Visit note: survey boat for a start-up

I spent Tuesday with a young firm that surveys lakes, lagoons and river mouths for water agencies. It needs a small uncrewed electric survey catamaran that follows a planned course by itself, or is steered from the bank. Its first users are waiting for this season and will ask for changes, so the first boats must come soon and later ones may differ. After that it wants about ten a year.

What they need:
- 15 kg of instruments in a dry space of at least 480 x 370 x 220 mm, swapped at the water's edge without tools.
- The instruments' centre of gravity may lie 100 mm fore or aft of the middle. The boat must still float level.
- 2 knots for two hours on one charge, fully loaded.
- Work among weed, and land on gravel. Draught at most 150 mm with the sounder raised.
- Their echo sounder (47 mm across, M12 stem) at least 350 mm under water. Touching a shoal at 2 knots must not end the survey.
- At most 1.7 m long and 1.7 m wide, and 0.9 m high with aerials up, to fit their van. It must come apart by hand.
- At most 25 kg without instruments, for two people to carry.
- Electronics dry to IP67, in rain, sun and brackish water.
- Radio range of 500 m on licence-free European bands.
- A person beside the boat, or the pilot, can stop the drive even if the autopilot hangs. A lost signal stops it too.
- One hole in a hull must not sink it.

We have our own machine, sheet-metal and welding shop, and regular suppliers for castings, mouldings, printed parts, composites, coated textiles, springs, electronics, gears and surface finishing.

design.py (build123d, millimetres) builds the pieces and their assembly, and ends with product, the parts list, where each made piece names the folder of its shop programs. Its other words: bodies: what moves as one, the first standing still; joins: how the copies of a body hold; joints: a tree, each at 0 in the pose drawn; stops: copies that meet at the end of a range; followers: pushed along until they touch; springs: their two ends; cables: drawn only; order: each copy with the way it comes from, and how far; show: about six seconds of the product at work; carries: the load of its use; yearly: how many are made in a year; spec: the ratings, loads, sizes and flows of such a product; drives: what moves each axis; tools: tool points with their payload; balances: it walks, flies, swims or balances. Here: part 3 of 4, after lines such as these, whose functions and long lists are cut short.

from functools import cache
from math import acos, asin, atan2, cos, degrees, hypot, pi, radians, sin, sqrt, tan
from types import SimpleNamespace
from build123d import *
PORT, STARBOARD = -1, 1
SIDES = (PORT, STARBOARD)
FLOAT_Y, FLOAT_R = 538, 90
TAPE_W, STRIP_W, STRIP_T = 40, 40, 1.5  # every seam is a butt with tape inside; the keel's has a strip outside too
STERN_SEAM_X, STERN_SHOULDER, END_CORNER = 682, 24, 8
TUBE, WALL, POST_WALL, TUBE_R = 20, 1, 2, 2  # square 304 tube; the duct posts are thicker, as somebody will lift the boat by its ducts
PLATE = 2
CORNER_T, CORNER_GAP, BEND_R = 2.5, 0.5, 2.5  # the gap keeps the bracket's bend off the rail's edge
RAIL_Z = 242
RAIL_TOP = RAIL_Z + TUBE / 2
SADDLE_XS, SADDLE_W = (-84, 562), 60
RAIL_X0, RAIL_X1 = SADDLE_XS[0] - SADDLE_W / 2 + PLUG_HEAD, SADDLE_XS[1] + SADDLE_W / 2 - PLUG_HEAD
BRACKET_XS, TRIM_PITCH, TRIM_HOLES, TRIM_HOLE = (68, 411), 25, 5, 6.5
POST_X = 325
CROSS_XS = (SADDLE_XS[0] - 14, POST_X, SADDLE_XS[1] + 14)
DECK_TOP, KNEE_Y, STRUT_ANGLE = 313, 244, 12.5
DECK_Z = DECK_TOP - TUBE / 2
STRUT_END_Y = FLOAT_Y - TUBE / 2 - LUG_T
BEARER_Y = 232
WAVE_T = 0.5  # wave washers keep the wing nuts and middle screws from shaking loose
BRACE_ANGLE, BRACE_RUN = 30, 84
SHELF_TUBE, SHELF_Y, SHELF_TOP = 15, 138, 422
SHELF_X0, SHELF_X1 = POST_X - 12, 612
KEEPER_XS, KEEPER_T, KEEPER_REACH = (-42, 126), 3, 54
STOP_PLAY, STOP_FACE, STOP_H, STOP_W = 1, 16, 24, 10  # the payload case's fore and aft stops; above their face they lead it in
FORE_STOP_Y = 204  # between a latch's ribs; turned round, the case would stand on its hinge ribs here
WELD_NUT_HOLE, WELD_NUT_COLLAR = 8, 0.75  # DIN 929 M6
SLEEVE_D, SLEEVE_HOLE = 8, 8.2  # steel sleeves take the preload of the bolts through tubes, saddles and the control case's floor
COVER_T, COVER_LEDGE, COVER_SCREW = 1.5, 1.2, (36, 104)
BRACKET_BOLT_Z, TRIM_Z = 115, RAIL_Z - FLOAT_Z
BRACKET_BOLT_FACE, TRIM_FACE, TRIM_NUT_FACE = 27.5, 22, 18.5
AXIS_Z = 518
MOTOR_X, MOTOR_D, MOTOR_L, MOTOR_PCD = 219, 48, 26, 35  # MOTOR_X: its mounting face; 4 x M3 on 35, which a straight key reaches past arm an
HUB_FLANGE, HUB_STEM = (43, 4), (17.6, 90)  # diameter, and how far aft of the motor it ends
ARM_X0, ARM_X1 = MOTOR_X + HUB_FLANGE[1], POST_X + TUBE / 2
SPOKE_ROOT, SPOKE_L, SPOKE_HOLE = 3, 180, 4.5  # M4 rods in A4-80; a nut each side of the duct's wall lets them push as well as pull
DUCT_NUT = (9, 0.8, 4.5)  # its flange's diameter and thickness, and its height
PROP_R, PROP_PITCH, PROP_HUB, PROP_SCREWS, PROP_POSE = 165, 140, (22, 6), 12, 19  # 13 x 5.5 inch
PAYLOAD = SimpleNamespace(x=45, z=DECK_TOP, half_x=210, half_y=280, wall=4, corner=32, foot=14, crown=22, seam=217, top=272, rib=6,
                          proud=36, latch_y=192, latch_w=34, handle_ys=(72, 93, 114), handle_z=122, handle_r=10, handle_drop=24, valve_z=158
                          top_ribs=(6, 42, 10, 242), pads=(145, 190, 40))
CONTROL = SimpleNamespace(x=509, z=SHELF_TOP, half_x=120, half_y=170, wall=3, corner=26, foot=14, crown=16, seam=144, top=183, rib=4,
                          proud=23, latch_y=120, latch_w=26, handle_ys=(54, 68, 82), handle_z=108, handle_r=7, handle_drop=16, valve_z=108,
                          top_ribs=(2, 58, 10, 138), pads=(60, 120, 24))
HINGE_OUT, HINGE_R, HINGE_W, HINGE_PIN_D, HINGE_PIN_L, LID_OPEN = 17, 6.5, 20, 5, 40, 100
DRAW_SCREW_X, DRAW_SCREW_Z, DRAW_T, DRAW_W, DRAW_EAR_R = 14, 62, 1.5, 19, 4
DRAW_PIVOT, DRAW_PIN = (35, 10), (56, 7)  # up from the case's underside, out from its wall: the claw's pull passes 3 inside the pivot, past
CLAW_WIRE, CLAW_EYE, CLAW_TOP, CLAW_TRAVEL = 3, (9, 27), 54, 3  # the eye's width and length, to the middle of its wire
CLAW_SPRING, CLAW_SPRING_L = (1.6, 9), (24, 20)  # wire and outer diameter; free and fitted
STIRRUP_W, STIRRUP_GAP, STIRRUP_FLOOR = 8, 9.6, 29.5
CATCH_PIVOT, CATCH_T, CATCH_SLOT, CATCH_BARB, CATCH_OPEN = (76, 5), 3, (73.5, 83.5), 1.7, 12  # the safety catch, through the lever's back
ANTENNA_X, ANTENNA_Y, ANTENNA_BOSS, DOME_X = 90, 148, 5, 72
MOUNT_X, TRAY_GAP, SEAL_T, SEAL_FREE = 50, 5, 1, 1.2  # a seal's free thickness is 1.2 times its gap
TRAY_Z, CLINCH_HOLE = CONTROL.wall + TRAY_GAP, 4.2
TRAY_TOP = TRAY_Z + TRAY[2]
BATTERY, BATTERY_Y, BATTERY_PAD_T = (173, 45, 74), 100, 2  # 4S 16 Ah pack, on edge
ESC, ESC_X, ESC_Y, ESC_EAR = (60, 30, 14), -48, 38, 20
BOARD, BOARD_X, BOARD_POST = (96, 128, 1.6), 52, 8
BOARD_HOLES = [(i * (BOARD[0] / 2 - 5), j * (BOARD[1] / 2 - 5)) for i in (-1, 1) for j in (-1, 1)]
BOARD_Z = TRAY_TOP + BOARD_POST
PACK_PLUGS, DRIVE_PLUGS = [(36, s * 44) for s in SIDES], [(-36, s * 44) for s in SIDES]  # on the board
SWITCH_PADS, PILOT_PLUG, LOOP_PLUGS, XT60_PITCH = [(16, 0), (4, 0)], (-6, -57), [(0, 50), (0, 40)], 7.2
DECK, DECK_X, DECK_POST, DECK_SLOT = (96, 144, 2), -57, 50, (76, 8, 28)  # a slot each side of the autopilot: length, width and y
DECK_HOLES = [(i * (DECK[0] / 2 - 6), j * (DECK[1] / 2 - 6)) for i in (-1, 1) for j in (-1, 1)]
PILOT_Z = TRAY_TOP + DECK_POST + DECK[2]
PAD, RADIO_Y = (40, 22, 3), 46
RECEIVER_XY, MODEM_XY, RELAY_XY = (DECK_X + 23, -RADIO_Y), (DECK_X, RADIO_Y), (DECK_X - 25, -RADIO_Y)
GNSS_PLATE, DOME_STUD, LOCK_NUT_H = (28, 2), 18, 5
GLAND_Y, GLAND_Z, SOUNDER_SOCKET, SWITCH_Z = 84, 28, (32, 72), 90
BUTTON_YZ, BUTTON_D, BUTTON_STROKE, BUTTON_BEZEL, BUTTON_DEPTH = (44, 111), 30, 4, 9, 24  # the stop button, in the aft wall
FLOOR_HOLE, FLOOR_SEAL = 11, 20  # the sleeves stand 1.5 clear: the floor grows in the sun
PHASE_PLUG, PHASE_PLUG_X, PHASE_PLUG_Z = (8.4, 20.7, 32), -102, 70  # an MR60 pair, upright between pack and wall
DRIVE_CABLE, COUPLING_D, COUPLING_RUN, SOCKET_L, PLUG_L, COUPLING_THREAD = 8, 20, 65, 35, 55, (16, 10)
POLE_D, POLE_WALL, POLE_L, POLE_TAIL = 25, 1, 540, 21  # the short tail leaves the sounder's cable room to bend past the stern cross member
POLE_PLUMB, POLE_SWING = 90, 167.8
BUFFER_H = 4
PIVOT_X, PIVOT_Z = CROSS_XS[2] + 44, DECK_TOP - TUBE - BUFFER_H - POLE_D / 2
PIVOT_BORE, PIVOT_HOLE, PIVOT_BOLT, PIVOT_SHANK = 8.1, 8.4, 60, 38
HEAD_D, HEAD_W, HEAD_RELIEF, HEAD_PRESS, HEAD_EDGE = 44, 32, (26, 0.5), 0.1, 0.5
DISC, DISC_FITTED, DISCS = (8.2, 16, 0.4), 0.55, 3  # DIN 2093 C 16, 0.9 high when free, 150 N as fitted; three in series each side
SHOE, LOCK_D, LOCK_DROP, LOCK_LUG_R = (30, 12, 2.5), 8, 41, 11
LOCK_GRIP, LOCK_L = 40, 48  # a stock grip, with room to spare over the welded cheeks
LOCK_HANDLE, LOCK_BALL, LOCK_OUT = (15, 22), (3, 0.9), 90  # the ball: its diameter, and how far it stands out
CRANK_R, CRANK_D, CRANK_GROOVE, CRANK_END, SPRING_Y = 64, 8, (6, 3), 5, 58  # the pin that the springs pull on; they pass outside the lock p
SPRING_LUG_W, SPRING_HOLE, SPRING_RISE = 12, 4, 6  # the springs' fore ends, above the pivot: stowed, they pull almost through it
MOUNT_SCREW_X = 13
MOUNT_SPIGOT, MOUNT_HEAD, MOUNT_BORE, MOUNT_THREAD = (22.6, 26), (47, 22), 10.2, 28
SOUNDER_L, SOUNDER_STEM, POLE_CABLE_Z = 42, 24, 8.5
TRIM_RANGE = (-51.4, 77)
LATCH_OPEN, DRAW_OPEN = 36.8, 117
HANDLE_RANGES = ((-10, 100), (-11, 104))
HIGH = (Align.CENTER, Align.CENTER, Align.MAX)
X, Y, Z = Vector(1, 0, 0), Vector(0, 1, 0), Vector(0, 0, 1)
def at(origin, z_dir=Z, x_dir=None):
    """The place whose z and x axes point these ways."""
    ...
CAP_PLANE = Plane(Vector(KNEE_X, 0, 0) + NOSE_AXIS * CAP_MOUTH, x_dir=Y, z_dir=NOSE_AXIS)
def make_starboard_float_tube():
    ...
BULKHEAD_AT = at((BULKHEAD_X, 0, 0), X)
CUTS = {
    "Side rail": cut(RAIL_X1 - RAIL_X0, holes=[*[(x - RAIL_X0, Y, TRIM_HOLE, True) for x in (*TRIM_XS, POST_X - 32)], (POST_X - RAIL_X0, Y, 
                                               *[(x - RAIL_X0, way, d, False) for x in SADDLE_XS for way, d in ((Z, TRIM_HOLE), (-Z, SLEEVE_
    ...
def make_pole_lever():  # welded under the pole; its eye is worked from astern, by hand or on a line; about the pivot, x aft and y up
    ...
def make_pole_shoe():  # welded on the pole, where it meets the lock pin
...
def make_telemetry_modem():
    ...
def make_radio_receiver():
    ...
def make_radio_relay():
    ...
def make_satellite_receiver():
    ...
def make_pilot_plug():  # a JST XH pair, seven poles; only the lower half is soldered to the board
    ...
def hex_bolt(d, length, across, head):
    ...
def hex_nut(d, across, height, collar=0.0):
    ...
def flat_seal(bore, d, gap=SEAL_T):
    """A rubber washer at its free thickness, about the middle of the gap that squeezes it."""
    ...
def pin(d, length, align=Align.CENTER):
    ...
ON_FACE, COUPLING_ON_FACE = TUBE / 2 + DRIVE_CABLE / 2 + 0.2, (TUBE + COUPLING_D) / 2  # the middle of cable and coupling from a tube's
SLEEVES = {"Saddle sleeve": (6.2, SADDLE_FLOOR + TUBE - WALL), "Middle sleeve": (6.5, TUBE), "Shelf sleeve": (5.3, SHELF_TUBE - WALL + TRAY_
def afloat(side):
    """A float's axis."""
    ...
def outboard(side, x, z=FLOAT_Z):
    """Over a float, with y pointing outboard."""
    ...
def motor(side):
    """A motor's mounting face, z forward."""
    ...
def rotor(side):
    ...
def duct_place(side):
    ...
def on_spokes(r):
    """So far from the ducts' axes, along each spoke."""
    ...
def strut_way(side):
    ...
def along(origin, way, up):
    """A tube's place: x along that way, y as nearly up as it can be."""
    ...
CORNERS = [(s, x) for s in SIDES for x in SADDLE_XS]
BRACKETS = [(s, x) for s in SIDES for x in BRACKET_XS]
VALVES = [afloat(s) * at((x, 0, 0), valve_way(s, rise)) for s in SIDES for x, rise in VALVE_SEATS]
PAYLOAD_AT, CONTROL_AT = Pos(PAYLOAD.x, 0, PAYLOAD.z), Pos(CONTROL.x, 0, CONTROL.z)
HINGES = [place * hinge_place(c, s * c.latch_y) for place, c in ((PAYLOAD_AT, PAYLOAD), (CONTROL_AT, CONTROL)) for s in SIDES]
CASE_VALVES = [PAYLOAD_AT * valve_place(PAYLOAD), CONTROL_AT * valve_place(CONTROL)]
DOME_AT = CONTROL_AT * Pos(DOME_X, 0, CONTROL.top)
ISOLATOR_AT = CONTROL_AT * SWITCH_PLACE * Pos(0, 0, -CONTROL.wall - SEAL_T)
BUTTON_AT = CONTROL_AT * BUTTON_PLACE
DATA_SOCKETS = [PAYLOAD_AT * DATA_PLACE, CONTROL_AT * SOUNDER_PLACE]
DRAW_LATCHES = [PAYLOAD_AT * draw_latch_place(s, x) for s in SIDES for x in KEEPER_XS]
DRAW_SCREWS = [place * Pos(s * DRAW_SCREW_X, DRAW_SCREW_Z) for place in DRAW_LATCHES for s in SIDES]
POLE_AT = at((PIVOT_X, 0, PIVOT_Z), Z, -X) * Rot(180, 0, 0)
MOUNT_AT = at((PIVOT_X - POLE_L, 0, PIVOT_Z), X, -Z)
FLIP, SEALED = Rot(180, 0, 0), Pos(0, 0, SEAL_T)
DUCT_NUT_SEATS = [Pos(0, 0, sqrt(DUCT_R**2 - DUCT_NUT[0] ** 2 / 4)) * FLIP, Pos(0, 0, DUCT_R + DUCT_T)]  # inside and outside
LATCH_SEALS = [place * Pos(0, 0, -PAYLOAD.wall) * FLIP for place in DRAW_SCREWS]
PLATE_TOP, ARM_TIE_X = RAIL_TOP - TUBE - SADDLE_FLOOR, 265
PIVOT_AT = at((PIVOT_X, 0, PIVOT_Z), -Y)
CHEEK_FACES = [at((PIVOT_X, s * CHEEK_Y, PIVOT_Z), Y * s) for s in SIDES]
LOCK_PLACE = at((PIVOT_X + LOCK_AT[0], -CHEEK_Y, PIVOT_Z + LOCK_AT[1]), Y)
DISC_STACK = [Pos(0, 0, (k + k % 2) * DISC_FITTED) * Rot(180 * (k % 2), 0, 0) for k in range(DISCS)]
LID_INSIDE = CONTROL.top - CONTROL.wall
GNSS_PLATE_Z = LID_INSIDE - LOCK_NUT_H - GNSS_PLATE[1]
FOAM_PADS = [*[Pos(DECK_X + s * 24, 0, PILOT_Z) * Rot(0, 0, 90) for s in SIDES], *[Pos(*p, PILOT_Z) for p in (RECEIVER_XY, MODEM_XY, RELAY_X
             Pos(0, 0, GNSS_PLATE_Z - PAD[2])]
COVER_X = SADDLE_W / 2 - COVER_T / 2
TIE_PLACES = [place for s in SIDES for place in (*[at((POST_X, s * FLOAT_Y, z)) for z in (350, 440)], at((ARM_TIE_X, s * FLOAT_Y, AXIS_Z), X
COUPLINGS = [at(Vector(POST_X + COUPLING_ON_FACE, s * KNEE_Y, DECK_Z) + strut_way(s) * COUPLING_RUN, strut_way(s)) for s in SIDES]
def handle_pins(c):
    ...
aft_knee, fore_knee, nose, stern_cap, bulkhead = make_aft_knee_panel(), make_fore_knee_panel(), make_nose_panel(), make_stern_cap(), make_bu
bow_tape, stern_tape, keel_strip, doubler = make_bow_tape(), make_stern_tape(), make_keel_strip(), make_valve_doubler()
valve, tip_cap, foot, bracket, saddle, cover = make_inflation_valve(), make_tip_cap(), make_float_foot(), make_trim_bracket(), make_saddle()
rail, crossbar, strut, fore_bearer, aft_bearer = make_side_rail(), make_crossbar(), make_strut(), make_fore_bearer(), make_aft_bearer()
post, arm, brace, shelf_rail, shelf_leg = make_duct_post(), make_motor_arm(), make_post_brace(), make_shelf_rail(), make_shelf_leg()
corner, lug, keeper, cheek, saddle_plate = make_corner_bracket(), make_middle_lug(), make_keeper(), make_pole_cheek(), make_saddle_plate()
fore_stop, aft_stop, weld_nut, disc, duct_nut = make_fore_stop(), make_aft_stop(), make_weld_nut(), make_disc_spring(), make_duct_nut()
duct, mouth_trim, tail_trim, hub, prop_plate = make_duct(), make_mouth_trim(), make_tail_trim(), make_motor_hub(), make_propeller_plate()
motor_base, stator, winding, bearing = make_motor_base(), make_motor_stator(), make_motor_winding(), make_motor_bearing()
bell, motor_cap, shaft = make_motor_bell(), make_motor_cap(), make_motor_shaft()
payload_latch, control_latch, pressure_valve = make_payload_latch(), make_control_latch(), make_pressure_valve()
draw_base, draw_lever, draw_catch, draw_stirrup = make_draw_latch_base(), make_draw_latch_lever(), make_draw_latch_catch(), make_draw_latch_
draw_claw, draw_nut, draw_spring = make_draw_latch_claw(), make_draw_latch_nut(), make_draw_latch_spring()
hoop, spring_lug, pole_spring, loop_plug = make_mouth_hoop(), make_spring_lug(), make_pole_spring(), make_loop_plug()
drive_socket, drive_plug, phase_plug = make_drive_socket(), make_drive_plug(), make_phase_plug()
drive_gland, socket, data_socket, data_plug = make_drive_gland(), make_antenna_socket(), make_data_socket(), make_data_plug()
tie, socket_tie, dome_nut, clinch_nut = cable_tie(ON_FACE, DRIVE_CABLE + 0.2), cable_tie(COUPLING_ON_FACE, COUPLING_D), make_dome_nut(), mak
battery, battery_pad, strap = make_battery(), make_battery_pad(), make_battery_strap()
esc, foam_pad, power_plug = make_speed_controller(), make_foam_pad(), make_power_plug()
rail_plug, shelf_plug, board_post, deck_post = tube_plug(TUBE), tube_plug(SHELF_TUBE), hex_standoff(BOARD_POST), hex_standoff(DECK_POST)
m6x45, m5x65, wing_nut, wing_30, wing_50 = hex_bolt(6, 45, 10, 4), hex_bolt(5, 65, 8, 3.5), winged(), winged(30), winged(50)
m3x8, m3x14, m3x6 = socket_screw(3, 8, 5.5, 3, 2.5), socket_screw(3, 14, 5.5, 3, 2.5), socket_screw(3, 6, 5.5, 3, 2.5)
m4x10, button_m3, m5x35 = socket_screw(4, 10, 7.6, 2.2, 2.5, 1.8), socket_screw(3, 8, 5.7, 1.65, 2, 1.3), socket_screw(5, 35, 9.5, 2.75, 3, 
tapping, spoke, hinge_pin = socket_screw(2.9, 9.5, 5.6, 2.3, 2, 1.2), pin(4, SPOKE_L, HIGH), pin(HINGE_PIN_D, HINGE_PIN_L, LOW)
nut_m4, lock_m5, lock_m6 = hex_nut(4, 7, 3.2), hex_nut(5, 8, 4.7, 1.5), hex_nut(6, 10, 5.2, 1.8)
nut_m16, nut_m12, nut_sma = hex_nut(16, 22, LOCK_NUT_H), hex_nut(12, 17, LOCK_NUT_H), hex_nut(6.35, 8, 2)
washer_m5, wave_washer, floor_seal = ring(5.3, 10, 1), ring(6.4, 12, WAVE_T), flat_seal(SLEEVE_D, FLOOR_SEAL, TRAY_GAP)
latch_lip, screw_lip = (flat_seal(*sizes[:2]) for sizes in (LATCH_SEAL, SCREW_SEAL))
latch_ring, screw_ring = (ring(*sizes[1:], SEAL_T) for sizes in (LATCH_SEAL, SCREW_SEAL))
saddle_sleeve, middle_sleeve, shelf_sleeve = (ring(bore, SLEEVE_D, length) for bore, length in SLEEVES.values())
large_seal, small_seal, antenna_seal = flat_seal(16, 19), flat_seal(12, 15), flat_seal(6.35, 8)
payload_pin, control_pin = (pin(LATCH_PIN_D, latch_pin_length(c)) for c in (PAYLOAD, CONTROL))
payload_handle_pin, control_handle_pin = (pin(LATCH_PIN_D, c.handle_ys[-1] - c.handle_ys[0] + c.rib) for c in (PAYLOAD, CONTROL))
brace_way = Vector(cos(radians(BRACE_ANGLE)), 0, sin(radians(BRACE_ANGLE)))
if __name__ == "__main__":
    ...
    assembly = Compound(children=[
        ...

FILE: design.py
        afloat(STARBOARD) * make_starboard_float_tube(),  # Starboard float tube-1
        *[afloat(s) * aft_knee for s in SIDES],  # Aft knee panel
        *[afloat(s) * fore_knee for s in SIDES],  # Fore knee panel
        *[afloat(s) * nose for s in SIDES],  # Nose panel
        *[afloat(s) * at((STERN_SEAM_X, 0, 0), X) * stern_cap for s in SIDES],  # Stern cap
        *[afloat(s) * BULKHEAD_AT * bulkhead for s in SIDES],  # Bulkhead
        *[afloat(s) * bow_tape for s in SIDES],  # Bow tape
        *[afloat(s) * stern_tape for s in SIDES],  # Stern tape
        *[afloat(s) * keel_strip for s in SIDES],  # Keel strip
        *[place * doubler for place in VALVES],  # Valve doubler
        *[place * valve for place in VALVES],  # Inflation valve
        *[afloat(s) * CAP_PLANE.location * tip_cap for s in SIDES],  # Tip cap
        *[outboard(s, x) * foot for s, x in BRACKETS],  # Float foot
        *[outboard(s, x) * bracket for s, x in BRACKETS],  # Trim bracket
        *[outboard(s, x) * at((0, -BRACKET_BOLT_FACE - 1, BRACKET_BOLT_Z), -Y) * m5x65 for s, x in BRACKETS],  # Bracket bolt
        *[outboard(s, x) * at((0, e * BRACKET_BOLT_FACE, BRACKET_BOLT_Z), Y * e) * washer_m5 for s, x in BRACKETS for e in SIDES],  # Bracket washer
        *[outboard(s, x) * at((0, BRACKET_BOLT_FACE + 1, BRACKET_BOLT_Z), Y) * lock_m5 for s, x in BRACKETS],  # Bracket nut
        *[outboard(s, x) * at((0, -TRIM_NUT_FACE, TRIM_Z), -Y) * lock_m6 for s, x in BRACKETS],  # Trim nut
        *[outboard(s, x) * at((0, TRIM_FACE, TRIM_Z), Y) * wing_50 for s, x in BRACKETS],  # Trim screw
        *[along((x, -KNEE_Y, DECK_Z), Y, Z) * crossbar for x in CROSS_XS],  # Crossbar
        *[along((x, s * KNEE_Y, DECK_Z), strut_way(s), Z) * strut for s in SIDES for x in CROSS_XS],  # Strut
        *[Pos(CROSS_XS[0] + TUBE / 2, s * BEARER_Y, DECK_Z) * fore_bearer for s in SIDES],  # Fore bearer
        *[Pos(CROSS_XS[1] + TUBE / 2, s * BEARER_Y, DECK_Z) * aft_bearer for s in SIDES],  # Aft bearer
        *[outboard(s, x, RAIL_TOP) * corner for s, x in CORNERS],  # Corner bracket
        *[outboard(s, POST_X, RAIL_Z) * at((0, -TUBE / 2, 0), -Y) * lug for s in SIDES],  # Middle lug
        *[at((POST_X, s * STRUT_END_Y, RAIL_Z), Y * -s) * weld_nut for s in SIDES],  # Weld nut
        *[at((x, s * (BEARER_Y + TUBE / 2), DECK_TOP), X * s, Y * s) * keeper for s in SIDES for x in KEEPER_XS],  # Keeper
        *[at((PAYLOAD.x - PAYLOAD.half_x - STOP_PLAY, s * FORE_STOP_Y, DECK_TOP), Y, -X) * fore_stop for s in SIDES],  # Fore stop
        *[at((PAYLOAD.x + PAYLOAD.half_x + STOP_PLAY, s * BEARER_Y, DECK_TOP), -Y) * aft_stop for s in SIDES],  # Aft stop
        *[at((x, s * SHELF_Y, DECK_TOP), Y * s, Z) * shelf_leg for s in SIDES for x in CROSS_XS[1:]],  # Shelf leg
        *[Pos(SHELF_X0, s * SHELF_Y, SHELF_TOP - SHELF_TUBE / 2) * shelf_rail for s in SIDES],  # Shelf rail
        *[at((x, s * SHELF_Y, SHELF_TOP - SHELF_TUBE / 2), way) * shelf_plug for s in SIDES for x, way in ((SHELF_X0, -X), (SHELF_X1, X))],  # Shelf plug
        *[Pos(0, s * (HEAD_W + PLATE) / 2, 0) * PIVOT_AT * cheek for s in SIDES],  # Pole cheek
        *[at(fore, -Y) * spring_lug for fore, _ in SPRING_ENDS],  # Spring lug
        Pos(POST_X, 0, DECK_TOP - TUBE) * pin(12, BUFFER_H, HIGH),  # Pole buffer-1
        *[Pos(RAIL_X0, s * FLOAT_Y, RAIL_Z) * rail for s in SIDES],  # Side rail
        *[at((POST_X, s * FLOAT_Y - TUBE / 2, RAIL_Z), Y) * middle_sleeve for s in SIDES],  # Middle sleeve
        *[at((POST_X, s * FLOAT_Y, RAIL_TOP), Y * s, Z) * post for s in SIDES],  # Duct post
        *[Pos(ARM_X0, s * FLOAT_Y, AXIS_Z) * arm for s in SIDES],  # Motor arm
        *[along((POST_X - TUBE / 2 - BRACE_RUN, s * FLOAT_Y, RAIL_TOP), brace_way, Z) * brace for s in SIDES],  # Post brace
        *[at((x, s * FLOAT_Y, z), way) * rail_plug for s in SIDES for x, z, way in ((RAIL_X0, RAIL_Z, -X), (RAIL_X1, RAIL_Z, X), (ARM_X1, AXIS_Z, X))],  # Tube plug
        *[outboard(s, x) * saddle for s, x in CORNERS],  # Saddle
        *[outboard(s, x) * at((COVER_X, 0, 0), X * e, Y * e) * cover for s, x in CORNERS for e in SIDES],  # Saddle cover
        *[outboard(s, x) * at((SADDLE_W / 2, e * COVER_SCREW[0], COVER_SCREW[1]), X) * tapping for s, x in CORNERS for e in SIDES],  # Cover screw
        *[outboard(s, x, PLATE_TOP) * saddle_sleeve for s, x in CORNERS],  # Saddle sleeve
        *[outboard(s, x, PLATE_TOP - PLATE) * saddle_plate for s, x in CORNERS],  # Saddle plate
        *[outboard(s, x, PLATE_TOP - PLATE) * FLIP * m6x45 for s, x in CORNERS],  # Corner bolt
        *[outboard(s, x, RAIL_TOP + CORNER_T) * wave_washer for s, x in CORNERS],  # Wave washer
        *[outboard(s, x, RAIL_TOP + CORNER_T + WAVE_T) * wing_nut for s, x in CORNERS],  # Wing nut
        *[at((POST_X, s * (FLOAT_Y + TUBE / 2), RAIL_Z), Y * s) * wave_washer for s in SIDES],  # Wave washer
        *[at((POST_X, s * (FLOAT_Y + TUBE / 2 + WAVE_T), RAIL_Z), Y * s, Z) * wing_30 for s in SIDES],  # Middle screw
        *[motor(s) * FLIP * hub for s in SIDES],  # Motor hub
        *[motor(s) * motor_base for s in SIDES],  # Motor base
        *[motor(s) * stator for s in SIDES],  # Motor stator
        *[motor(s) * winding for s in SIDES],  # Motor winding
        *[motor(s) * Pos(0, 0, z) * bearing for s in SIDES for z in BEARING_ZS],  # Motor bearing
        *[rotor(s) * bell for s in SIDES],  # Motor bell
        *[rotor(s) * motor_cap for s in SIDES],  # Motor cap
        *[rotor(s) * shaft for s in SIDES],  # Motor shaft
        *[motor(s) * Pos(*p, -HUB_FLANGE[1]) * FLIP * m3x8 for s in SIDES for p in MOTOR_HOLES],  # Motor screw
        rotor(PORT) * Pos(0, 0, MOTOR_L) * make_port_propeller(),  # Port propeller-1
        rotor(STARBOARD) * Pos(0, 0, MOTOR_L) * make_starboard_propeller(),  # Starboard propeller-1
        *[rotor(s) * Pos(0, 0, MOTOR_L + PROP_HUB[1]) * prop_plate for s in SIDES],  # Propeller plate
        *[rotor(s) * Pos(0, e * PROP_SCREWS / 2, MOTOR_L + PROP_HUB[1] + 2) * m3x14 for s in SIDES for e in SIDES],  # Propeller screw
        *[duct_place(s) * duct for s in SIDES],  # Duct
        *[duct_place(s) * Pos(0, 0, HOOP_Z) * Rot(0, 0, 20) * hoop for s in SIDES],  # Mouth hoop
        *[duct_place(s) * mouth_trim for s in SIDES],  # Mouth trim
        *[duct_place(s) * tail_trim for s in SIDES],  # Tail trim
        *[place * spoke for place in on_spokes(SPOKE_ROOT + SPOKE_L)],  # Spoke
        *[place * nut_m4 for place in on_spokes(TUBE / 2)],  # Hub nut
        *[place * seat * duct_nut for place in on_spokes(0) for seat in DUCT_NUT_SEATS],  # Duct nut
        *[place * tie for place in TIE_PLACES],  # Cable tie
        *[place * drive_socket for place in COUPLINGS],  # Drive socket
        *[place * Pos(0, 0, SOCKET_L) * drive_plug for place in COUPLINGS],  # Drive plug
        *[place * Pos(-COUPLING_ON_FACE, 0, z) * socket_tie for place in COUPLINGS for z in (16, 29)],  # Socket tie
        POLE_AT * make_sensor_pole(),  # Sensor pole-1
        at((PIVOT_X + POLE_TAIL, 0, PIVOT_Z), X, Z) * make_pole_cap(),  # Pole cap-1
        PIVOT_AT * make_pole_head(),  # Pole head-1
        PIVOT_AT * make_pole_lever(),  # Pole lever-1
        Pos(PIVOT_X - LOCK_DROP, 0, PIVOT_Z + POLE_D / 2) * make_pole_shoe(),  # Pole shoe-1
        Pos(-CRANK_R, 0, 0) * PIVOT_AT * make_pole_crank(),  # Pole crank-1
        *[at(fore, SPRING_WAY) * Pos(0, 0, SPRING_LUG_W / 2) * pole_spring for fore, _ in SPRING_ENDS],  # Pole spring
        LOCK_PLACE * make_lock_pin(),  # Lock pin-1
        LOCK_PLACE * Pos(BALL_R, 0, BALL_Z) * make_lock_ball(),  # Lock ball-1
        *[face * place * disc for face in CHEEK_FACES for place in DISC_STACK],  # Disc spring
        CHEEK_FACES[0] * Pos(0, 0, DISCS * DISC_FITTED) * hex_bolt(8, PIVOT_BOLT, 13, 5.3),  # Pivot bolt-1
        CHEEK_FACES[1] * Pos(0, 0, DISCS * DISC_FITTED) * hex_nut(8, 13, 6.8, 2.4),  # Pivot nut-1
        MOUNT_AT * make_sounder_mount(),  # Sounder mount-1
        MOUNT_AT * Pos(0, 0, -MOUNT_HEAD[1]) * make_echo_sounder(),  # Echo sounder-1
        *[MOUNT_AT * at((0, s * POLE_D / 2, MOUNT_SCREW_X), Y * s) * button_m3 for s in SIDES],  # Mount screw
        PAYLOAD_AT * make_payload_case(),  # Payload case-1
        PAYLOAD_AT * make_payload_lid(),  # Payload lid-1
        PAYLOAD_AT * make_payload_gasket(),  # Payload gasket-1
        PAYLOAD_AT * handle_place(PAYLOAD) * make_payload_handle(),  # Payload handle-1
        *[PAYLOAD_AT * place * payload_handle_pin for place in handle_pins(PAYLOAD)],  # Payload handle pin
        *[PAYLOAD_AT * latch_place(PAYLOAD, *seat) * payload_latch for seat in latch_seats(PAYLOAD)],  # Payload latch
        *[PAYLOAD_AT * latch_place(PAYLOAD, *seat) * payload_pin for seat in latch_seats(PAYLOAD)],  # Payload latch pin

        CONTROL_AT * make_control_case(),  # Control case-1
        CONTROL_AT * make_control_lid(),  # Control lid-1
        CONTROL_AT * make_control_gasket(),  # Control gasket-1
        CONTROL_AT * handle_place(CONTROL) * make_control_handle(),  # Control handle-1
        *[CONTROL_AT * place * control_handle_pin for place in handle_pins(CONTROL)],  # Control handle pin
        *[CONTROL_AT * latch_place(CONTROL, *seat) * control_latch for seat in latch_seats(CONTROL)],  # Control latch
        *[CONTROL_AT * latch_place(CONTROL, *seat) * control_pin for seat in latch_seats(CONTROL)],  # Control latch pin
        *[place * Pos(0, 0, -HINGE_PIN_L / 2) * hinge_pin for place in HINGES],  # Hinge pin
        *[place * SEALED * pressure_valve for place in CASE_VALVES],  # Pressure valve
        *[place * draw_base for place in DRAW_LATCHES],  # Draw latch base
        *[place * draw_lever for place in DRAW_LATCHES],  # Draw latch lever
        *[place * draw_catch for place in DRAW_LATCHES],  # Draw latch catch
        *[place * draw_stirrup for place in DRAW_LATCHES],  # Draw latch stirrup
        *[place * CLAW_AT * draw_claw for place in DRAW_LATCHES],  # Draw latch claw
        *[place * CLAW_AT * Pos(0, 0, CLAW_NUT_Z) * draw_nut for place in DRAW_LATCHES],  # Draw latch nut
        *[place * CLAW_AT * Pos(0, 0, STIRRUP_FLOOR) * draw_spring for place in DRAW_LATCHES],  # Draw latch spring
        *[place * Pos(0, 0, DRAW_T) * m4x10 for place in DRAW_SCREWS],  # Latch screw
        *[place * latch_ring for place in LATCH_SEALS],  # Latch seal ring
        *[place * latch_lip for place in LATCH_SEALS],  # Latch seal lip
        *[place * SEALED * dome_nut for place in LATCH_SEALS],  # Latch nut
        *[place * SEALED * data_socket for place in DATA_SOCKETS],  # Data socket
        *[place * SEALED * Pos(0, 0, 5) * data_plug for place in DATA_SOCKETS],  # Data plug
        *[CONTROL_AT * place * SEALED * drive_gland for place in DRIVE_GLANDS],  # Drive gland
        CONTROL_AT * SIGNAL_GLAND * SEALED * make_signal_gland(),  # Signal gland-1
        *[place * large_seal for place in (*[CONTROL_AT * p for p in DRIVE_GLANDS], *DATA_SOCKETS, BUTTON_AT)],  # Large seal
        *[place * small_seal for place in (*CASE_VALVES, CONTROL_AT * SIGNAL_GLAND)],  # Small seal
        DOME_AT * flat_seal(12, 28),  # Dome seal-1
        *[CONTROL_AT * Pos(ANTENNA_X, s * ANTENNA_Y, LID_INSIDE - SEAL_T) * antenna_seal for s in SIDES],  # Antenna seal
        ISOLATOR_AT * flat_seal(22, 34),  # Isolator seal-1
        *[CONTROL_AT * place * Pos(0, 0, -CONTROL.wall) * FLIP * nut_m16 for place in DRIVE_GLANDS],  # Large lock nut
        *[place * Pos(0, 0, -c.wall) * FLIP * nut_m16 for place, c in zip((*DATA_SOCKETS, BUTTON_AT), (PAYLOAD, CONTROL, CONTROL))],  # Large lock nut
        *[CONTROL_AT * place * Pos(0, 0, -CONTROL.wall) * FLIP * nut_m12 for place in (SIGNAL_GLAND, Pos(DOME_X, 0, CONTROL.top))],  # Small lock nut
        CONTROL_AT * Pos(DOME_X, 0, GNSS_PLATE_Z) * FLIP * nut_m12,  # Small lock nut-3
        ISOLATOR_AT * make_isolator_switch(),  # Isolator switch-1
        CONTROL_AT * SWITCH_PLACE * hex_nut(22, 28, 6),  # Isolator nut-1
        ISOLATOR_AT * Pos(0, 0, 14) * make_isolator_key(),  # Isolator key-1
        BUTTON_AT * SEALED * make_stop_switch(),  # Stop switch-1
        BUTTON_AT * SEALED * Pos(0, 0, BUTTON_BEZEL) * make_stop_button(),  # Stop button-1
        *[CONTROL_AT * Pos(ANTENNA_X, s * ANTENNA_Y, LID_INSIDE - SEAL_T) * socket for s in SIDES],  # Antenna socket
        *[CONTROL_AT * Pos(ANTENNA_X, s * ANTENNA_Y, CONTROL.top + ANTENNA_BOSS) * nut_sma for s in SIDES],  # Antenna nut
        CONTROL_AT * Pos(ANTENNA_X, ANTENNA_Y, CONTROL.top + ANTENNA_BOSS + 2) * make_whip_antenna(),  # Whip antenna-1
        CONTROL_AT * Pos(ANTENNA_X, -ANTENNA_Y, CONTROL.top + ANTENNA_BOSS + 2) * make_folded_antenna(),  # Folded antenna-1
        DOME_AT * SEALED * make_dome_base(),  # Dome base-1
        DOME_AT * SEALED * Pos(0, 0, 10) * make_antenna_dome(),  # Antenna dome-1
        *[CONTROL_AT * Pos(*p, WALL - SHELF_TUBE) * shelf_sleeve for p in MOUNTS],  # Shelf sleeve
        *[CONTROL_AT * Pos(*p, CONTROL.wall) * floor_seal for p in MOUNTS],  # Floor seal
        CONTROL_AT * Pos(0, 0, TRAY_Z) * make_tray(),  # Tray-1
        *[CONTROL_AT * Pos(*p, TRAY_Z) * FLIP * clinch_nut for p in TRAY_NUTS],  # Tray nut
        *[CONTROL_AT * Pos(*p, TRAY_TOP) * screw_ring for p in MOUNTS],  # Screw seal ring
        *[CONTROL_AT * Pos(*p, TRAY_TOP) * screw_lip for p in MOUNTS],  # Screw seal lip
        *[CONTROL_AT * Pos(*p, TRAY_TOP) * SEALED * m5x35 for p in MOUNTS],  # Case screw
        *[CONTROL_AT * Pos(*p, -SHELF_TUBE) * FLIP * washer_m5 for p in MOUNTS],  # Case washer
        *[CONTROL_AT * Pos(*p, -SHELF_TUBE - 1) * FLIP * lock_m5 for p in MOUNTS],  # Case nut
        *[CONTROL_AT * Pos(0, s * BATTERY_Y, TRAY_TOP) * battery_pad for s in SIDES],  # Battery pad
        *[CONTROL_AT * Pos(0, s * BATTERY_Y, TRAY_TOP + BATTERY_PAD_T) * battery for s in SIDES],  # Battery
        *[CONTROL_AT * Pos(*p, TRAY_Z) * strap for p in STRAPS],  # Battery strap
        *[CONTROL_AT * Pos(ESC_X, s * ESC_Y, TRAY_TOP) * esc for s in SIDES],  # Speed controller
        *[CONTROL_AT * Pos(PHASE_PLUG_X, s * GLAND_Y, PHASE_PLUG_Z) * phase_plug for s in SIDES],  # Phase plug
        *[CONTROL_AT * Pos(BOARD_X + x, y, TRAY_TOP) * board_post for x, y in BOARD_HOLES],  # Board standoff
        *[CONTROL_AT * Pos(DECK_X + x, y, TRAY_TOP) * deck_post for x, y in DECK_HOLES],  # Deck standoff
        CONTROL_AT * Pos(BOARD_X, 0, BOARD_Z) * make_power_board(),  # Power board-1
        *[CONTROL_AT * Pos(BOARD_X + x, y, BOARD_Z + BOARD[2]) * Rot(0, 0, 180 * (y < 0)) * power_plug for x, y in (*PACK_PLUGS, *DRIVE_PLUGS)],  # Power plug
        CONTROL_AT * Pos(BOARD_X + PILOT_PLUG[0], PILOT_PLUG[1], BOARD_Z + BOARD[2]) * make_pilot_plug(),  # Pilot plug-1
        *[CONTROL_AT * Pos(BOARD_X + x, y, BOARD_Z + BOARD[2]) * loop_plug for x, y in LOOP_PLUGS],  # Loop plug
        CONTROL_AT * Pos(DECK_X, 0, TRAY_TOP + DECK_POST) * make_pilot_deck(),  # Pilot deck-1
        *[CONTROL_AT * Pos(*p, TRAY_TOP + 2) * m3x6 for p in ESC_SCREWS],  # Tray screw
        *[CONTROL_AT * Pos(BOARD_X + x, y, BOARD_Z + BOARD[2]) * m3x6 for x, y in BOARD_HOLES],  # Tray screw
        *[CONTROL_AT * Pos(DECK_X + x, y, PILOT_Z) * m3x6 for x, y in DECK_HOLES],  # Tray screw
        *[CONTROL_AT * place * foam_pad for place in FOAM_PADS],  # Foam pad
        CONTROL_AT * Pos(DECK_X, 0, PILOT_Z + PAD[2]) * make_autopilot(),  # Autopilot-1
        CONTROL_AT * Pos(*RECEIVER_XY, PILOT_Z + PAD[2]) * make_radio_receiver(),  # Radio receiver-1
        CONTROL_AT * Pos(*RELAY_XY, PILOT_Z + PAD[2]) * make_radio_relay(),  # Radio relay-1
        CONTROL_AT * Pos(*MODEM_XY, PILOT_Z + PAD[2]) * make_telemetry_modem(),  # Telemetry modem-1
        CONTROL_AT * Pos(0, 0, GNSS_PLATE_Z) * make_receiver_plate(),  # Receiver plate-1
        CONTROL_AT * Pos(0, 0, GNSS_PLATE_Z - PAD[2]) * FLIP * make_satellite_receiver(),  # Satellite receiver-1
    ])

# ---------------------------------------------------------------- the product

def copies(name, *numbers):
    return [f"{name}-{n}" for n in numbers]


def every(name, count):
    return copies(name, *range(1, count + 1))


def half(name, side, count=1):
    """The copies on one side, where each side has so many."""
    first = count * (side == STARBOARD)
    return copies(name, *range(first + 1, first + count + 1))


def one(name, side):
    return half(name, side)[0]


def point(place):
    return [round(v, 3) for v in (place.position if isinstance(place, Location) else Vector(place))]


def heading(place, way=Z):
    return point((place * Pos(way)).position - place.position)


def thread(male, d, pitch, start, end):
    return {"male": male, "d": d, "pitch": pitch, "from": list(start), "to": list(end)}


def on_axis(male, d, pitch, z0, z1):
    return thread(male, d, pitch, (0, 0, z0), (0, 0, z1))


def made(name, material, finish, **more):
    return {name: {"folder": name.lower().replace(" ", "_"), "material": material, "finish": finish, **more}}


def bought(name, sold_as, finish, material, grams=None, *threads, **more):
    return {name: {"bought": sold_as, "finish": finish, "material": material, **({"grams": grams} if grams else {}),
                   **({"threads": list(threads)} if threads else {}), **more}}


def stainless(name, sold_as, *threads):
    return bought(name, sold_as, "stainless steel", "stainless steel 316", None, *threads)


NAME = {PORT: "port", STARBOARD: "starboard"}
BOW_PANELS = ("Aft knee panel", "Fore knee panel", "Nose panel")
STEEL, ALLOY, WHITE, ORANGE, BLACK, GREEN = "stainless steel 304", "aluminium 5052-H32", "#f1eff2 plastic", "#e8542c plastic", "black plastic", "#3f9a35 paint"
MOTOR = "brushless outrunner motor 4822, 490 KV, 14.8 V 300 W, sensorless"
GNSS_ANTENNA, ISOLATOR = "GNSS dome antenna, M12 stud", "battery isolator switch 100 A 32 V, IP67"
DRAW_LATCH = "over-centre draw latch 100 mm, stainless, with a safety catch and a spring-loaded M4 claw"
LOCK_PIN, STOP_BUTTON = f"ball lock pin {LOCK_D} x {LOCK_GRIP} with a lanyard, stainless", "emergency stop button, 16 mm, latching, 1 NC, 30 V 1 A, IP67"
WING_SCREW = lambda length: (f"wing screw DIN 316 M6x{length}, A4", on_axis(True, 6, 1, 0, -length))
STANDOFF = lambda length: (f"hex standoff M3x{length}, male-female", "aluminium", "aluminium 6061-T6", None, on_axis(True, 3, 0.5, 0, -5),
                           on_axis(False, 3, 0.5, length, length - 6))
VALVE_THREAD = lambda c: thread(False, 12, 1.5, (-c.half_x, 0, c.valve_z), (c.wall - c.half_x, 0, c.valve_z))

PIECES = {name: entry for group in (
    *[made(name, "fabric", WHITE) for name in ("Port float tube", "Starboard float tube", *BOW_PANELS, "Bulkhead", "Valve doubler")],
    made("Stern cap", "PVC", WHITE),
    *[bought(name, f"{kind} of coated boat fabric, {width} wide, {metres} m off the roll", WHITE, "fabric")
      for name, kind, width, metres in (("Bow tape", "seam tape", TAPE_W, 3.1), ("Stern tape", "seam tape", TAPE_W, 1.5), ("Keel strip", "rubbing strip", STRIP_W, 1.4))],
    made("Tip cap", "PVC", "#dcd8dc plastic"),
    made("Float foot", "PA12", "#dedee0 plastic"),
    made("Trim bracket", "PA12", WHITE),
    made("Saddle", "ASA", "#1b1d26 plastic"),
    made("Saddle cover", "ASA", "#1b1d26 plastic"),
    *[made(name, STEEL, "stainless steel") for name in (*CUTS, "Corner bracket", "Middle lug", "Keeper", "Fore stop", "Aft stop", "Pole cheek", "Pole lever",
                                                        "Pole shoe", "Pole crank", "Pole spring", "Spring lug", "Saddle plate", "Sensor pole")],
    *[made(name, ALLOY, "#f7cf0a paint") for name in ("Duct", "Mouth hoop")],
    made("Motor hub", "aluminium 6061-T6", "aluminium",
         threads=[thread(False, 4, 0.7, mouth, mouth + way * HUB_THREAD) for mouth, way in HUB_TAPS]),
    made("Pole head", "acetal (POM)", BLACK),
    made("Sounder mount", "acetal (POM)", BLACK),
    made("Tray", ALLOY, "aluminium"),
    made("Pilot deck", ALLOY, "aluminium"),
    made("Receiver plate", ALLOY, "aluminium"),
    made("Battery pad", "foam", "black rubber"),
    made("Foam pad", "foam", "black rubber"),
    made("Power board", "FR4", "green plastic"),
    bought("Inflation valve", "boat inflation valve with check flap and cap, glue-on base", BLACK, "PVC", 35),
    bought("Mouth trim", "rubber edge trim, slit tube 9 x 12, cut to length", "black rubber", "rubber EPDM"),
    bought("Tail trim", "rubber edge trim, U channel for 0.8 to 1 mm sheet, cut to length", "black rubber", "rubber EPDM"),
    bought("Motor base", MOTOR, GREEN, "aluminium 6061-T6", 18, *[thread(False, 3, 0.5, (*p, 0), (*p, 5)) for p in MOTOR_HOLES]),
    bought("Motor stator", MOTOR, "steel", "electrical steel M270-35A", 34),
    bought("Motor winding", MOTOR, "copper", "copper", 26),
    bought("Motor bearing", MOTOR, "steel", "stainless steel 420", 1),
    bought("Motor bell", MOTOR, "black paint", "mild steel S235", 32),
    bought("Motor cap", MOTOR, GREEN, "aluminium 6061-T6", 12,
           *[thread(False, 3, 0.5, (0, s * PROP_SCREWS / 2, MOTOR_L), (0, s * PROP_SCREWS / 2, 19)) for s in SIDES]),
    bought("Motor shaft", MOTOR, "steel", "stainless steel 420", 3),
    bought("Port propeller", "carbon propeller 13 x 5.5, left hand", "#15151a plastic", "carbon fibre", 17),
    bought("Starboard propeller", "carbon propeller 13 x 5.5, right hand", "#15151a plastic", "carbon fibre", 17),
    bought("Propeller plate", "propeller clamp plate, 2 holes at 12", "black paint", "aluminium 6061-T6"),
    bought("Echo sounder", "echo sounder 200 kHz, serial, 5 V 0.5 W, potted, M12 stem", BLACK, "PVC", 110, on_axis(True, 12, 1.75, 0, SOUNDER_STEM)),
    bought("Payload case", "watertight case base, 540 x 410 x 250 inside, IP67", ORANGE, "PP", 3100, VALVE_THREAD(PAYLOAD)),
    bought("Payload lid", "watertight case lid, 540 x 410", ORANGE, "PP", 1550),
    bought("Payload gasket", "lid seal cord 6 mm, for 540 x 410", "black rubber", "rubber EPDM"),
    bought("Payload latch", "case lid latch 34 mm", ORANGE, "PA6"),
    bought("Payload handle", "case handle 240 mm", BLACK, "PP", 90),
    bought("Control case", "watertight case base, 330 x 234 x 170 inside, IP67", ORANGE, "PP", 960, VALVE_THREAD(CONTROL)),
    bought("Control lid", "watertight case lid, 330 x 234", ORANGE, "PP", 450),
    bought("Control gasket", "lid seal cord 6 mm, for 330 x 234", "black rubber", "rubber EPDM"),
    bought("Control latch", "case lid latch 26 mm", ORANGE, "PA6"),
    bought("Control handle", "case handle 172 mm", ORANGE, "PP", 35),
    bought("Pressure valve", "case pressure relief vent valve M12x1.5", BLACK, "PA6", None, on_axis(True, 12, 1.5, 0, -8)),
    *[stainless(f"{name} {kind} pin", f"case {kind} pin 4 x {length}, A4") for name, c in (("Payload", PAYLOAD), ("Control", CONTROL))
      for kind, length in (("latch", latch_pin_length(c)), ("handle", c.handle_ys[-1] - c.handle_ys[0] + c.rib))],
    stainless("Hinge pin", "ISO2338 5x40"),
    *[stainless(f"Draw latch {part}", DRAW_LATCH) for part in ("base", "lever", "catch", "stirrup")],
    stainless("Draw latch claw", DRAW_LATCH, on_axis(True, 4, 0.7, STIRRUP_FLOOR, CLAW_TOP)),
    stainless("Draw latch nut", DRAW_LATCH, on_axis(False, 4, 0.7, CLAW_TRAVEL - CLAW_SPRING_L[1], 2.5)),
    bought("Draw latch spring", DRAW_LATCH, "stainless steel", "stainless spring steel 301"),
    *[stainless(name, LOCK_PIN) for name in ("Lock pin", "Lock ball")],
    bought("Whip antenna", "whip antenna 868 MHz, SMA", BLACK, "TPU", 20, on_axis(False, 6.35, 0.706, 0, 7)),
    bought("Folded antenna", "swivel antenna 2.4 GHz, SMA", BLACK, "TPU", 18, on_axis(False, 6.35, 0.706, 0, 7)),
    bought("Antenna socket", "SMA bulkhead jack", "brass", "brass C360", 4, on_axis(True, 6.35, 0.706, 0, 16)),
    bought("Antenna nut", "SMA nut 1/4-36", "brass", "brass C360", None, on_axis(False, 6.35, 0.706, 0, 2)),
    bought("Dome base", GNSS_ANTENNA, BLACK, "ASA", 14, on_axis(True, 12, 1.5, 0, -DOME_STUD)),
    bought("Antenna dome", GNSS_ANTENNA, "white plastic", "ASA", 8),
    bought("Drive gland", "GLAND M16", BLACK, "PA6"),
    bought("Signal gland", "GLAND M12", BLACK, "PA6"),
    bought("Large lock nut", "gland lock nut M16x1.5", BLACK, "PA6", None, on_axis(False, 16, 1.5, 0, LOCK_NUT_H)),
    bought("Small lock nut", "gland lock nut M12x1.5", BLACK, "PA6", None, on_axis(False, 12, 1.5, 0, LOCK_NUT_H)),
    bought("Data socket", "M12 panel connector, 8 poles, keyed, IP67", "nickel", "brass C360", 18, on_axis(True, 16, 1.5, 0, -10), on_axis(True, 12, 1, 4, 13)),
    bought("Data plug", "M12 cable plug, 8 poles, keyed, IP67", BLACK, "TPU", 15, on_axis(False, 12, 1, 0, 8)),
    bought("Drive socket", "cable socket, 3 poles, 30 A, keyed, IP68", BLACK, "PA6", 22, on_axis(True, COUPLING_THREAD[0], 1, SOCKET_L, SOCKET_L + COUPLING_THREAD[1])),
    bought("Drive plug", "cable plug, 3 poles, 30 A, keyed, IP68", BLACK, "PA6", 20, on_axis(False, COUPLING_THREAD[0], 1, 0, COUPLING_THREAD[1])),
    bought("Phase plug", "MR60 plug and cable socket, 3 poles, 30 A, keyed", "yellow plastic", "PA6", 10),
    bought("Isolator switch", ISOLATOR, BLACK, "PA6-GF30", 70, on_axis(True, 22, 1.5, 0, 14)),
    bought("Isolator key", ISOLATOR, "red plastic", "PA6", 6),
    bought("Isolator nut", "panel nut M22x1.5", BLACK, "PA6", None, on_axis(False, 22, 1.5, 0, 6)),
    bought("Stop switch", STOP_BUTTON, "yellow plastic", "PA6", 12, on_axis(True, 16, 1.5, 0, -12)),
    bought("Stop button", STOP_BUTTON, "red plastic", "PA6", 6),
    bought("Battery", "lithium polymer battery 4S 14.8 V 16 Ah, with protection and thermistor", "#27406e plastic", "PVC", 1290),
    bought("Battery strap", "hook-and-loop strap 20 x 300", "black rubber", "fabric", 5, flexible=True),
    bought("Speed controller", "brushless speed controller 40 A 2-6S, sensorless, in a finned housing", "black paint", "aluminium 6061-T6", 48),
    bought("Autopilot", "autopilot controller board in its housing, 9-axis IMU, UART, I2C, SPI and CAN, 5 V 2 W", "dark grey plastic", "ABS", 38),
    bought("Telemetry modem", "telemetry radio modem 868 MHz, 5 V 2 W", "#3c5a96 plastic", "ABS", 15),
    bought("Radio receiver", "remote control receiver 2.4 GHz, 5 V 0.5 W", BLACK, "ABS", 12),
    bought("Radio relay", "relay switch for a receiver's channel, 5 V 0.4 W, open without a signal", BLACK, "ABS", 16),
    bought("Satellite receiver", "GPS and Galileo receiver with compass, 5 V 0.5 W", BLACK, "ABS", 28),
    bought("Power plug", "XT60 plug and board socket, 60 A", "yellow plastic", "PA6", 7),
    bought("Pilot plug", "JST XH plug and board socket, 7 poles", "white plastic", "PA6", 1),
    bought("Loop plug", "JST XH plug and board socket, 2 poles", "white plastic", "PA6", 1),
    bought("Board standoff", *STANDOFF(BOARD_POST)),
    bought("Deck standoff", *STANDOFF(DECK_POST)),
    *[bought(name, f"flat rubber sealing washer {size} x {SEAL_FREE}", "black rubber", "rubber EPDM")
      for name, size in (("Large seal", "16 x 19"), ("Small seal", "12 x 15"), ("Dome seal", "12 x 28"), ("Antenna seal", "6.35 x 8"), ("Isolator seal", "22 x 34"))],
    bought("Floor seal", f"flat rubber sealing washer {SLEEVE_D} x {FLOOR_SEAL} x {SEAL_FREE * TRAY_GAP:.0f}", "black rubber", "rubber EPDM"),
    *[entry for name, size in (("Latch", "M4, 4.6 x 9 x 1"), ("Screw", "M5, 5.7 x 10 x 1"))
      for entry in (stainless(f"{name} seal ring", f"bonded seal {size}"), bought(f"{name} seal lip", f"bonded seal {size}", "black rubber", "rubber NBR"))],
    *[stainless(name, f"spacer sleeve {bore} x {SLEEVE_D} x {length}, A4") for name, (bore, length) in SLEEVES.items()],
    bought("Tube plug", "ribbed plug for square tube 20 x 20", BLACK, "LDPE"),
    bought("Shelf plug", "ribbed plug for square tube 15 x 15", BLACK, "LDPE"),
    bought("Pole cap", "ribbed plug for round tube 25, with a cable grommet", "black rubber", "rubber EPDM"),
    bought("Pole buffer", "FOOT 12x4", "black rubber", "rubber EPDM"),
    *[bought(name, "cable tie 4 x 140, UV proof", BLACK, "PA6", flexible=True) for name in ("Cable tie", "Socket tie")],
    bought("Weld nut", "hexagon weld nut DIN 929 M6, A2", "stainless steel", STEEL, None, on_axis(False, 6, 1, -WELD_NUT_COLLAR, 5)),
    stainless("Trim screw", *WING_SCREW(50)),
    bought("Disc spring", "disc spring DIN 2093 C 16, 16 x 8.2 x 0.4, 0.9 high", "stainless steel", "stainless spring steel 301"),
    stainless("Duct nut", "serrated flange nut DIN 6923 M4, A4", on_axis(False, 4, 0.7, 0, DUCT_NUT[2])),
    bought("Trim nut", "ISO7040 M6", "brass", "brass C360"),
    stainless("Middle screw", *WING_SCREW(30)),
    stainless("Pivot bolt", f"hexagon bolt ISO 4014 M8x{PIVOT_BOLT}, A4", on_axis(True, 8, 1.25, -PIVOT_SHANK, -PIVOT_BOLT)),
    *[stainless(name, size) for name, size in {
        "Bracket bolt": "ISO4017 M5x65", "Bracket washer": "ISO7089 M5", "Bracket nut": "ISO7040 M5", "Cover screw": "TAPPING 2.9x9.5",
        "Corner bolt": "ISO4017 M6x45", "Wave washer": "DIN137 M6", "Wing nut": "DIN315 M6", "Motor screw": "ISO4762 M3x8", "Propeller screw": "ISO4762 M3x14",
        "Spoke": f"ROD M4x{SPOKE_L}", "Hub nut": "ISO4032 M4", "Pivot nut": "ISO7040 M8",
        "Mount screw": "ISO7380 M3x8", "Latch screw": "ISO7380 M4x10", "Latch nut": "DIN1587 M4", "Case screw": "ISO7380 M5x35", "Case washer": "ISO7089 M5",
        "Case nut": "ISO7040 M5", "Tray screw": "ISO4762 M3x6", "Tray nut": "CLINCH M3"}.items()],
) for name, entry in group.items()}

CASES = (("Payload", PAYLOAD, PAYLOAD_AT), ("Control", CONTROL, CONTROL_AT))
HINGE_PINS = {"Payload": copies("Hinge pin", 1, 2), "Control": copies("Hinge pin", 3, 4)}
TUBES = {PORT: "Port float tube-1", STARBOARD: "Starboard float tube-1"}
PROPELLERS = {PORT: "Port propeller-1", STARBOARD: "Starboard propeller-1"}
ON_CONTROL_LID = [*every("Antenna seal", 2), "Dome seal-1", *every("Antenna socket", 2), *every("Antenna nut", 2), "Whip antenna-1", "Folded antenna-1",
                  "Dome base-1", "Antenna dome-1", *copies("Small lock nut", 2, 3), "Receiver plate-1", "Foam pad-6", "Satellite receiver-1"]
UNSCREWED = 360 * 54
DRAW_PARTS = [f"Draw latch {part}" for part in ("base", "lever", "catch", "stirrup", "claw", "nut", "spring")]
BOARD_PLUGS = [*every("Power plug", 4), "Pilot plug-1", *every("Loop plug", 2)]
DRAW_NUMBERS = range(1, len(DRAW_LATCHES) + 1)


def sided(side, *names, count=1):
    return [copy for name in names for copy in half(name, side, count)]


def latch_numbers(c):
    return range(1, len(latch_seats(c)) + 1)


BODIES = {"frame": []}
JOINTS, STOPS = [], []
for s in SIDES:
    side = NAME[s]
    BODIES[f"{side} float"] = [TUBES[s], *sided(s, *BOW_PANELS, "Bow tape", "Stern tape", "Keel strip", "Stern cap", "Bulkhead", "Tip cap"),
                               *sided(s, "Valve doubler", "Inflation valve", "Float foot", "Trim bracket", "Bracket bolt", "Bracket nut",
                                      "Trim nut", count=2), *half("Bracket washer", s, 4)]
    BODIES[f"{side} rotor"] = [PROPELLERS[s], *sided(s, "Motor bell", "Motor cap", "Motor shaft", "Propeller plate"), *half("Propeller screw", s, 2)]
    screws = [f"{side} {end} trim screw" for end in ("fore", "aft")]
    JOINTS += [{"name": f"{side} propeller", "type": "hinge", "on": "frame", "moves": f"{side} rotor", "at": point(motor(s)), "axis": [-1, 0, 0]},
               # The trim is pinned at 0, 25 and 50 either way; its range is the free slide between the stops
               {"name": f"{side} trim", "type": "slide", "on": "frame", "moves": f"{side} float", "at": [BRACKET_XS[0], s * FLOAT_Y, RAIL_Z], "axis": [1, 0, 0],
                "range": list(TRIM_RANGE), "after": dict.fromkeys(screws, UNSCREWED), "holds_by": [half("Trim screw", s, 2)[0], one("Side rail", s)],
                "lifts_off": True}]  # with its screws out, the rail only rests in the brackets' forks
    STOPS += [{"joint": f"{side} trim", "at": TRIM_RANGE[0], "between": [half("Trim bracket", s, 2)[1], one("Middle lug", s)]},
              {"joint": f"{side} trim", "at": TRIM_RANGE[1], "between": [half("Float foot", s, 2)[1], half("Saddle", s, 2)[1]]}]
    for name, copy, x in zip(screws, half("Trim screw", s, 2), BRACKET_XS):
        BODIES[name] = [copy]
        JOINTS.append({"name": name, "type": "screw", "on": f"{side} float", "moves": name, "at": [x, s * (FLOAT_Y + TRIM_FACE), RAIL_Z], "axis": [0, s, 0],
                       "pitch": 1, "range": [0, UNSCREWED], "comes_out": True})

BODIES["pole"] = ["Sensor pole-1", "Pole cap-1", "Pole head-1", "Pole lever-1", "Pole shoe-1", "Pole crank-1", "Sounder mount-1", "Echo sounder-1",
                  *every("Mount screw", 2)]
BODIES["lock pin"], BODIES["lock ball"] = ["Lock pin-1"], ["Lock ball-1"]
# The pole's range is taken with the lock pin out. With the pin back in, the lowered pole works from plumb, where its shoe stands on the pin, to the end of its swing.
JOINTS += [{"name": "pole", "type": "hinge", "on": "frame", "moves": "pole", "at": point(PIVOT_AT), "axis": [0, -1, 0], "range": [0, POLE_SWING],
            "after": {"lock ball": LOCK_BALL[1], "lock pin": LOCK_OUT}, "holds_by": ["Lock pin-1", "Pole lever-1"]},
           {"name": "lock pin", "type": "slide", "on": "frame", "moves": "lock pin", "at": point(LOCK_PLACE), "axis": [0, -1, 0], "range": [0, LOCK_OUT],
            "after": {"lock ball": LOCK_BALL[1]}, "comes_out": True, "holds_by": ["Lock ball-1", "Pole cheek-2"]},
           {"name": "lock ball", "type": "slide", "on": "lock pin", "moves": "lock ball", "at": point(LOCK_PLACE * Pos(BALL_R, 0, BALL_Z)),
            "axis": heading(LOCK_PLACE, -X), "range": [0, LOCK_BALL[1]], "holds_by": ["Lock pin-1", "Lock ball-1"]}]
STOPS += [{"joint": "pole", "at": 0, "between": ["Sensor pole-1", "Pole buffer-1"]}, {"joint": "pole", "at": POLE_SWING, "between": ["Pole lever-1", "Crossbar-3"]},
          {"joint": "lock pin", "at": 0, "between": ["Lock pin-1", "Pole cheek-1"]}]
SPRINGS = [{"copy": copy, "from": ["frame", point(fore)], "to": ["pole", point(aft)]} for copy, (fore, aft) in zip(every("Pole spring", 2), SPRING_ENDS)]
FOLLOWERS = []


def unlatched(lever, stirrup, catch=0):
    return {f"draw {part} {n}": angle for part, angle in (("lever", lever), ("stirrup", stirrup), ("catch", catch)) for n in DRAW_NUMBERS}


BODIES["payload case"] = ["Payload case-1", *every("Payload handle pin", 2), *HINGE_PINS["Payload"], "Pressure valve-1", "Small seal-1", "Data socket-1", "Data plug-1",
                          "Large seal-3", "Large lock nut-3", *copies("Draw latch base", *DRAW_NUMBERS),
                          *[copy for name in ("Latch screw", "Latch seal ring", "Latch seal lip", "Latch nut") for copy in every(name, len(DRAW_SCREWS))]]
JOINTS.append({"name": "payload case", "type": "slide", "on": "frame", "moves": "payload case", "at": point(PAYLOAD_AT), "axis": [0, 0, 1], "range": [0, STOP_FACE],
               "after": unlatched(DRAW_OPEN, -DRAW_OPEN), "comes_out": True, "holds_by": "hand"})
STOPS.append({"joint": "payload case", "at": 0, "between": ["Payload case-1", "Fore bearer-1"]})
# The stirrup hangs loose in its lever, and the claw trails until it drops off the keeper; the lever's range is taken with it swung clear
for n, place in zip(DRAW_NUMBERS, DRAW_LATCHES):
    lever, catch, stirrup, claw = (f"draw {part} {n}" for part in ("lever", "catch", "stirrup", "claw"))
    part = lambda name: f"Draw latch {name}-{n}"
    BODIES |= {lever: [part("lever")], catch: [part("catch")], stirrup: [part("stirrup"), part("spring")], claw: [part("claw"), part("nut")]}
    JOINTS += [{"name": lever, "type": "hinge", "on": "payload case", "moves": lever, "at": point(place * Pos(0, *DRAW_PIVOT)), "axis": heading(place, X),
                "range": [0, DRAW_OPEN], "after": {catch: CATCH_OPEN, stirrup: -DRAW_OPEN}, "holds_by": [part("catch"), part("lever")]},
               {"name": catch, "type": "hinge", "on": "payload case", "moves": catch, "at": point(place * Pos(0, *CATCH_PIVOT)), "axis": heading(place, -X),
                "range": [0, CATCH_OPEN], "holds_by": [part("base"), part("catch")]},
               {"name": stirrup, "type": "hinge", "on": lever, "moves": stirrup, "at": point(place * Pos(0, *DRAW_PIN)), "axis": heading(place, X), "slack": True},
               {"name": claw, "type": "slide", "on": stirrup, "moves": claw, "at": point(place * CLAW_AT * Pos(0, 0, STIRRUP_FLOOR)), "axis": [0, 0, -1],
                "range": [-CLAW_TRAVEL, CLAW_TRAVEL]}]
    FOLLOWERS.append({"joint": claw, "between": [part("claw"), f"Keeper-{n}"], "toward": -1})
    SPRINGS.append({"copy": part("spring"), "from": [stirrup, point(place * CLAW_AT * Pos(0, 0, STIRRUP_FLOOR))],
                    "to": [claw, point(place * CLAW_AT * Pos(0, 0, CLAW_NUT_Z))]})

BODIES["stop button"] = ["Stop button-1"]  # out as drawn: the drives are live
JOINTS.append({"name": "stop button", "type": "slide", "on": "frame", "moves": "stop button", "at": point(BUTTON_AT), "axis": [-1, 0, 0], "range": [0, BUTTON_STROKE],
               "holds_by": ["Stop switch-1", "Stop button-1"]})
BODIES["isolator"] = ["Isolator key-1"]  # on as drawn, off at 90
JOINTS.append({"name": "isolator", "type": "hinge", "on": "frame", "moves": "isolator", "at": point(CONTROL_AT * SWITCH_PLACE), "axis": [1, 0, 0], "range": [0, 90],
               "holds_by": ["Isolator switch-1", "Isolator key-1"]})

for (Name, c, place), swing in zip(CASES, HANDLE_RANGES):
    name, base = Name.lower(), "payload case" if c is PAYLOAD else "frame"
    BODIES[f"{name} lid"] = [f"{Name} lid-1", f"{Name} gasket-1", *copies(f"{Name} latch pin", *latch_numbers(c)), *(ON_CONTROL_LID if c is CONTROL else [])]
    BODIES[f"{name} handle"] = [f"{Name} handle-1"]
    JOINTS += [{"name": f"{name} lid", "type": "hinge", "on": base, "moves": f"{name} lid", "at": point(place * hinge_place(c, 0)), "axis": [0, 1, 0],
                "range": [0, LID_OPEN], "after": {f"{name} latch {n}": LATCH_OPEN for n in latch_numbers(c)}},
               {"name": f"{name} handle", "type": "hinge", "on": base, "moves": f"{name} handle", "at": point(place * handle_place(c)), "axis": [0, 1, 0],
                "range": list(swing), "holds_by": "hand"}]
    STOPS.append({"joint": f"{name} lid", "at": LID_OPEN, "between": [f"{Name} lid-1", f"{Name} case-1"]})
    for n, seat in zip(latch_numbers(c), latch_seats(c)):
        pivot = place * latch_place(c, *seat)
        BODIES[f"{name} latch {n}"] = [f"{Name} latch-{n}"]
        JOINTS.append({"name": f"{name} latch {n}", "type": "hinge", "on": f"{name} lid", "moves": f"{name} latch {n}", "at": point(pivot), "axis": heading(pivot),
                       "range": [0, LATCH_OPEN], "holds_by": "hand"})  # shut, it is past centre; open, it falls back on its lip

# All welds are TIG, passivated afterwards; the side rails are the jig for the deck's brackets and lugs, and for the feet on the floats.
# The hoops are stitched to the ducts, 10 in every 80, before these are coated.
# The floats' seams are glued with two-part neoprene cement; feet, valves and both caps are roughened, primed and bonded with two-part polyurethane.
# Motor, propeller, latch and tray screws, standoffs, spokes and their nuts take threadlocker; the mount's screws and the sounder's stem are set in sealant.
JOINS = []
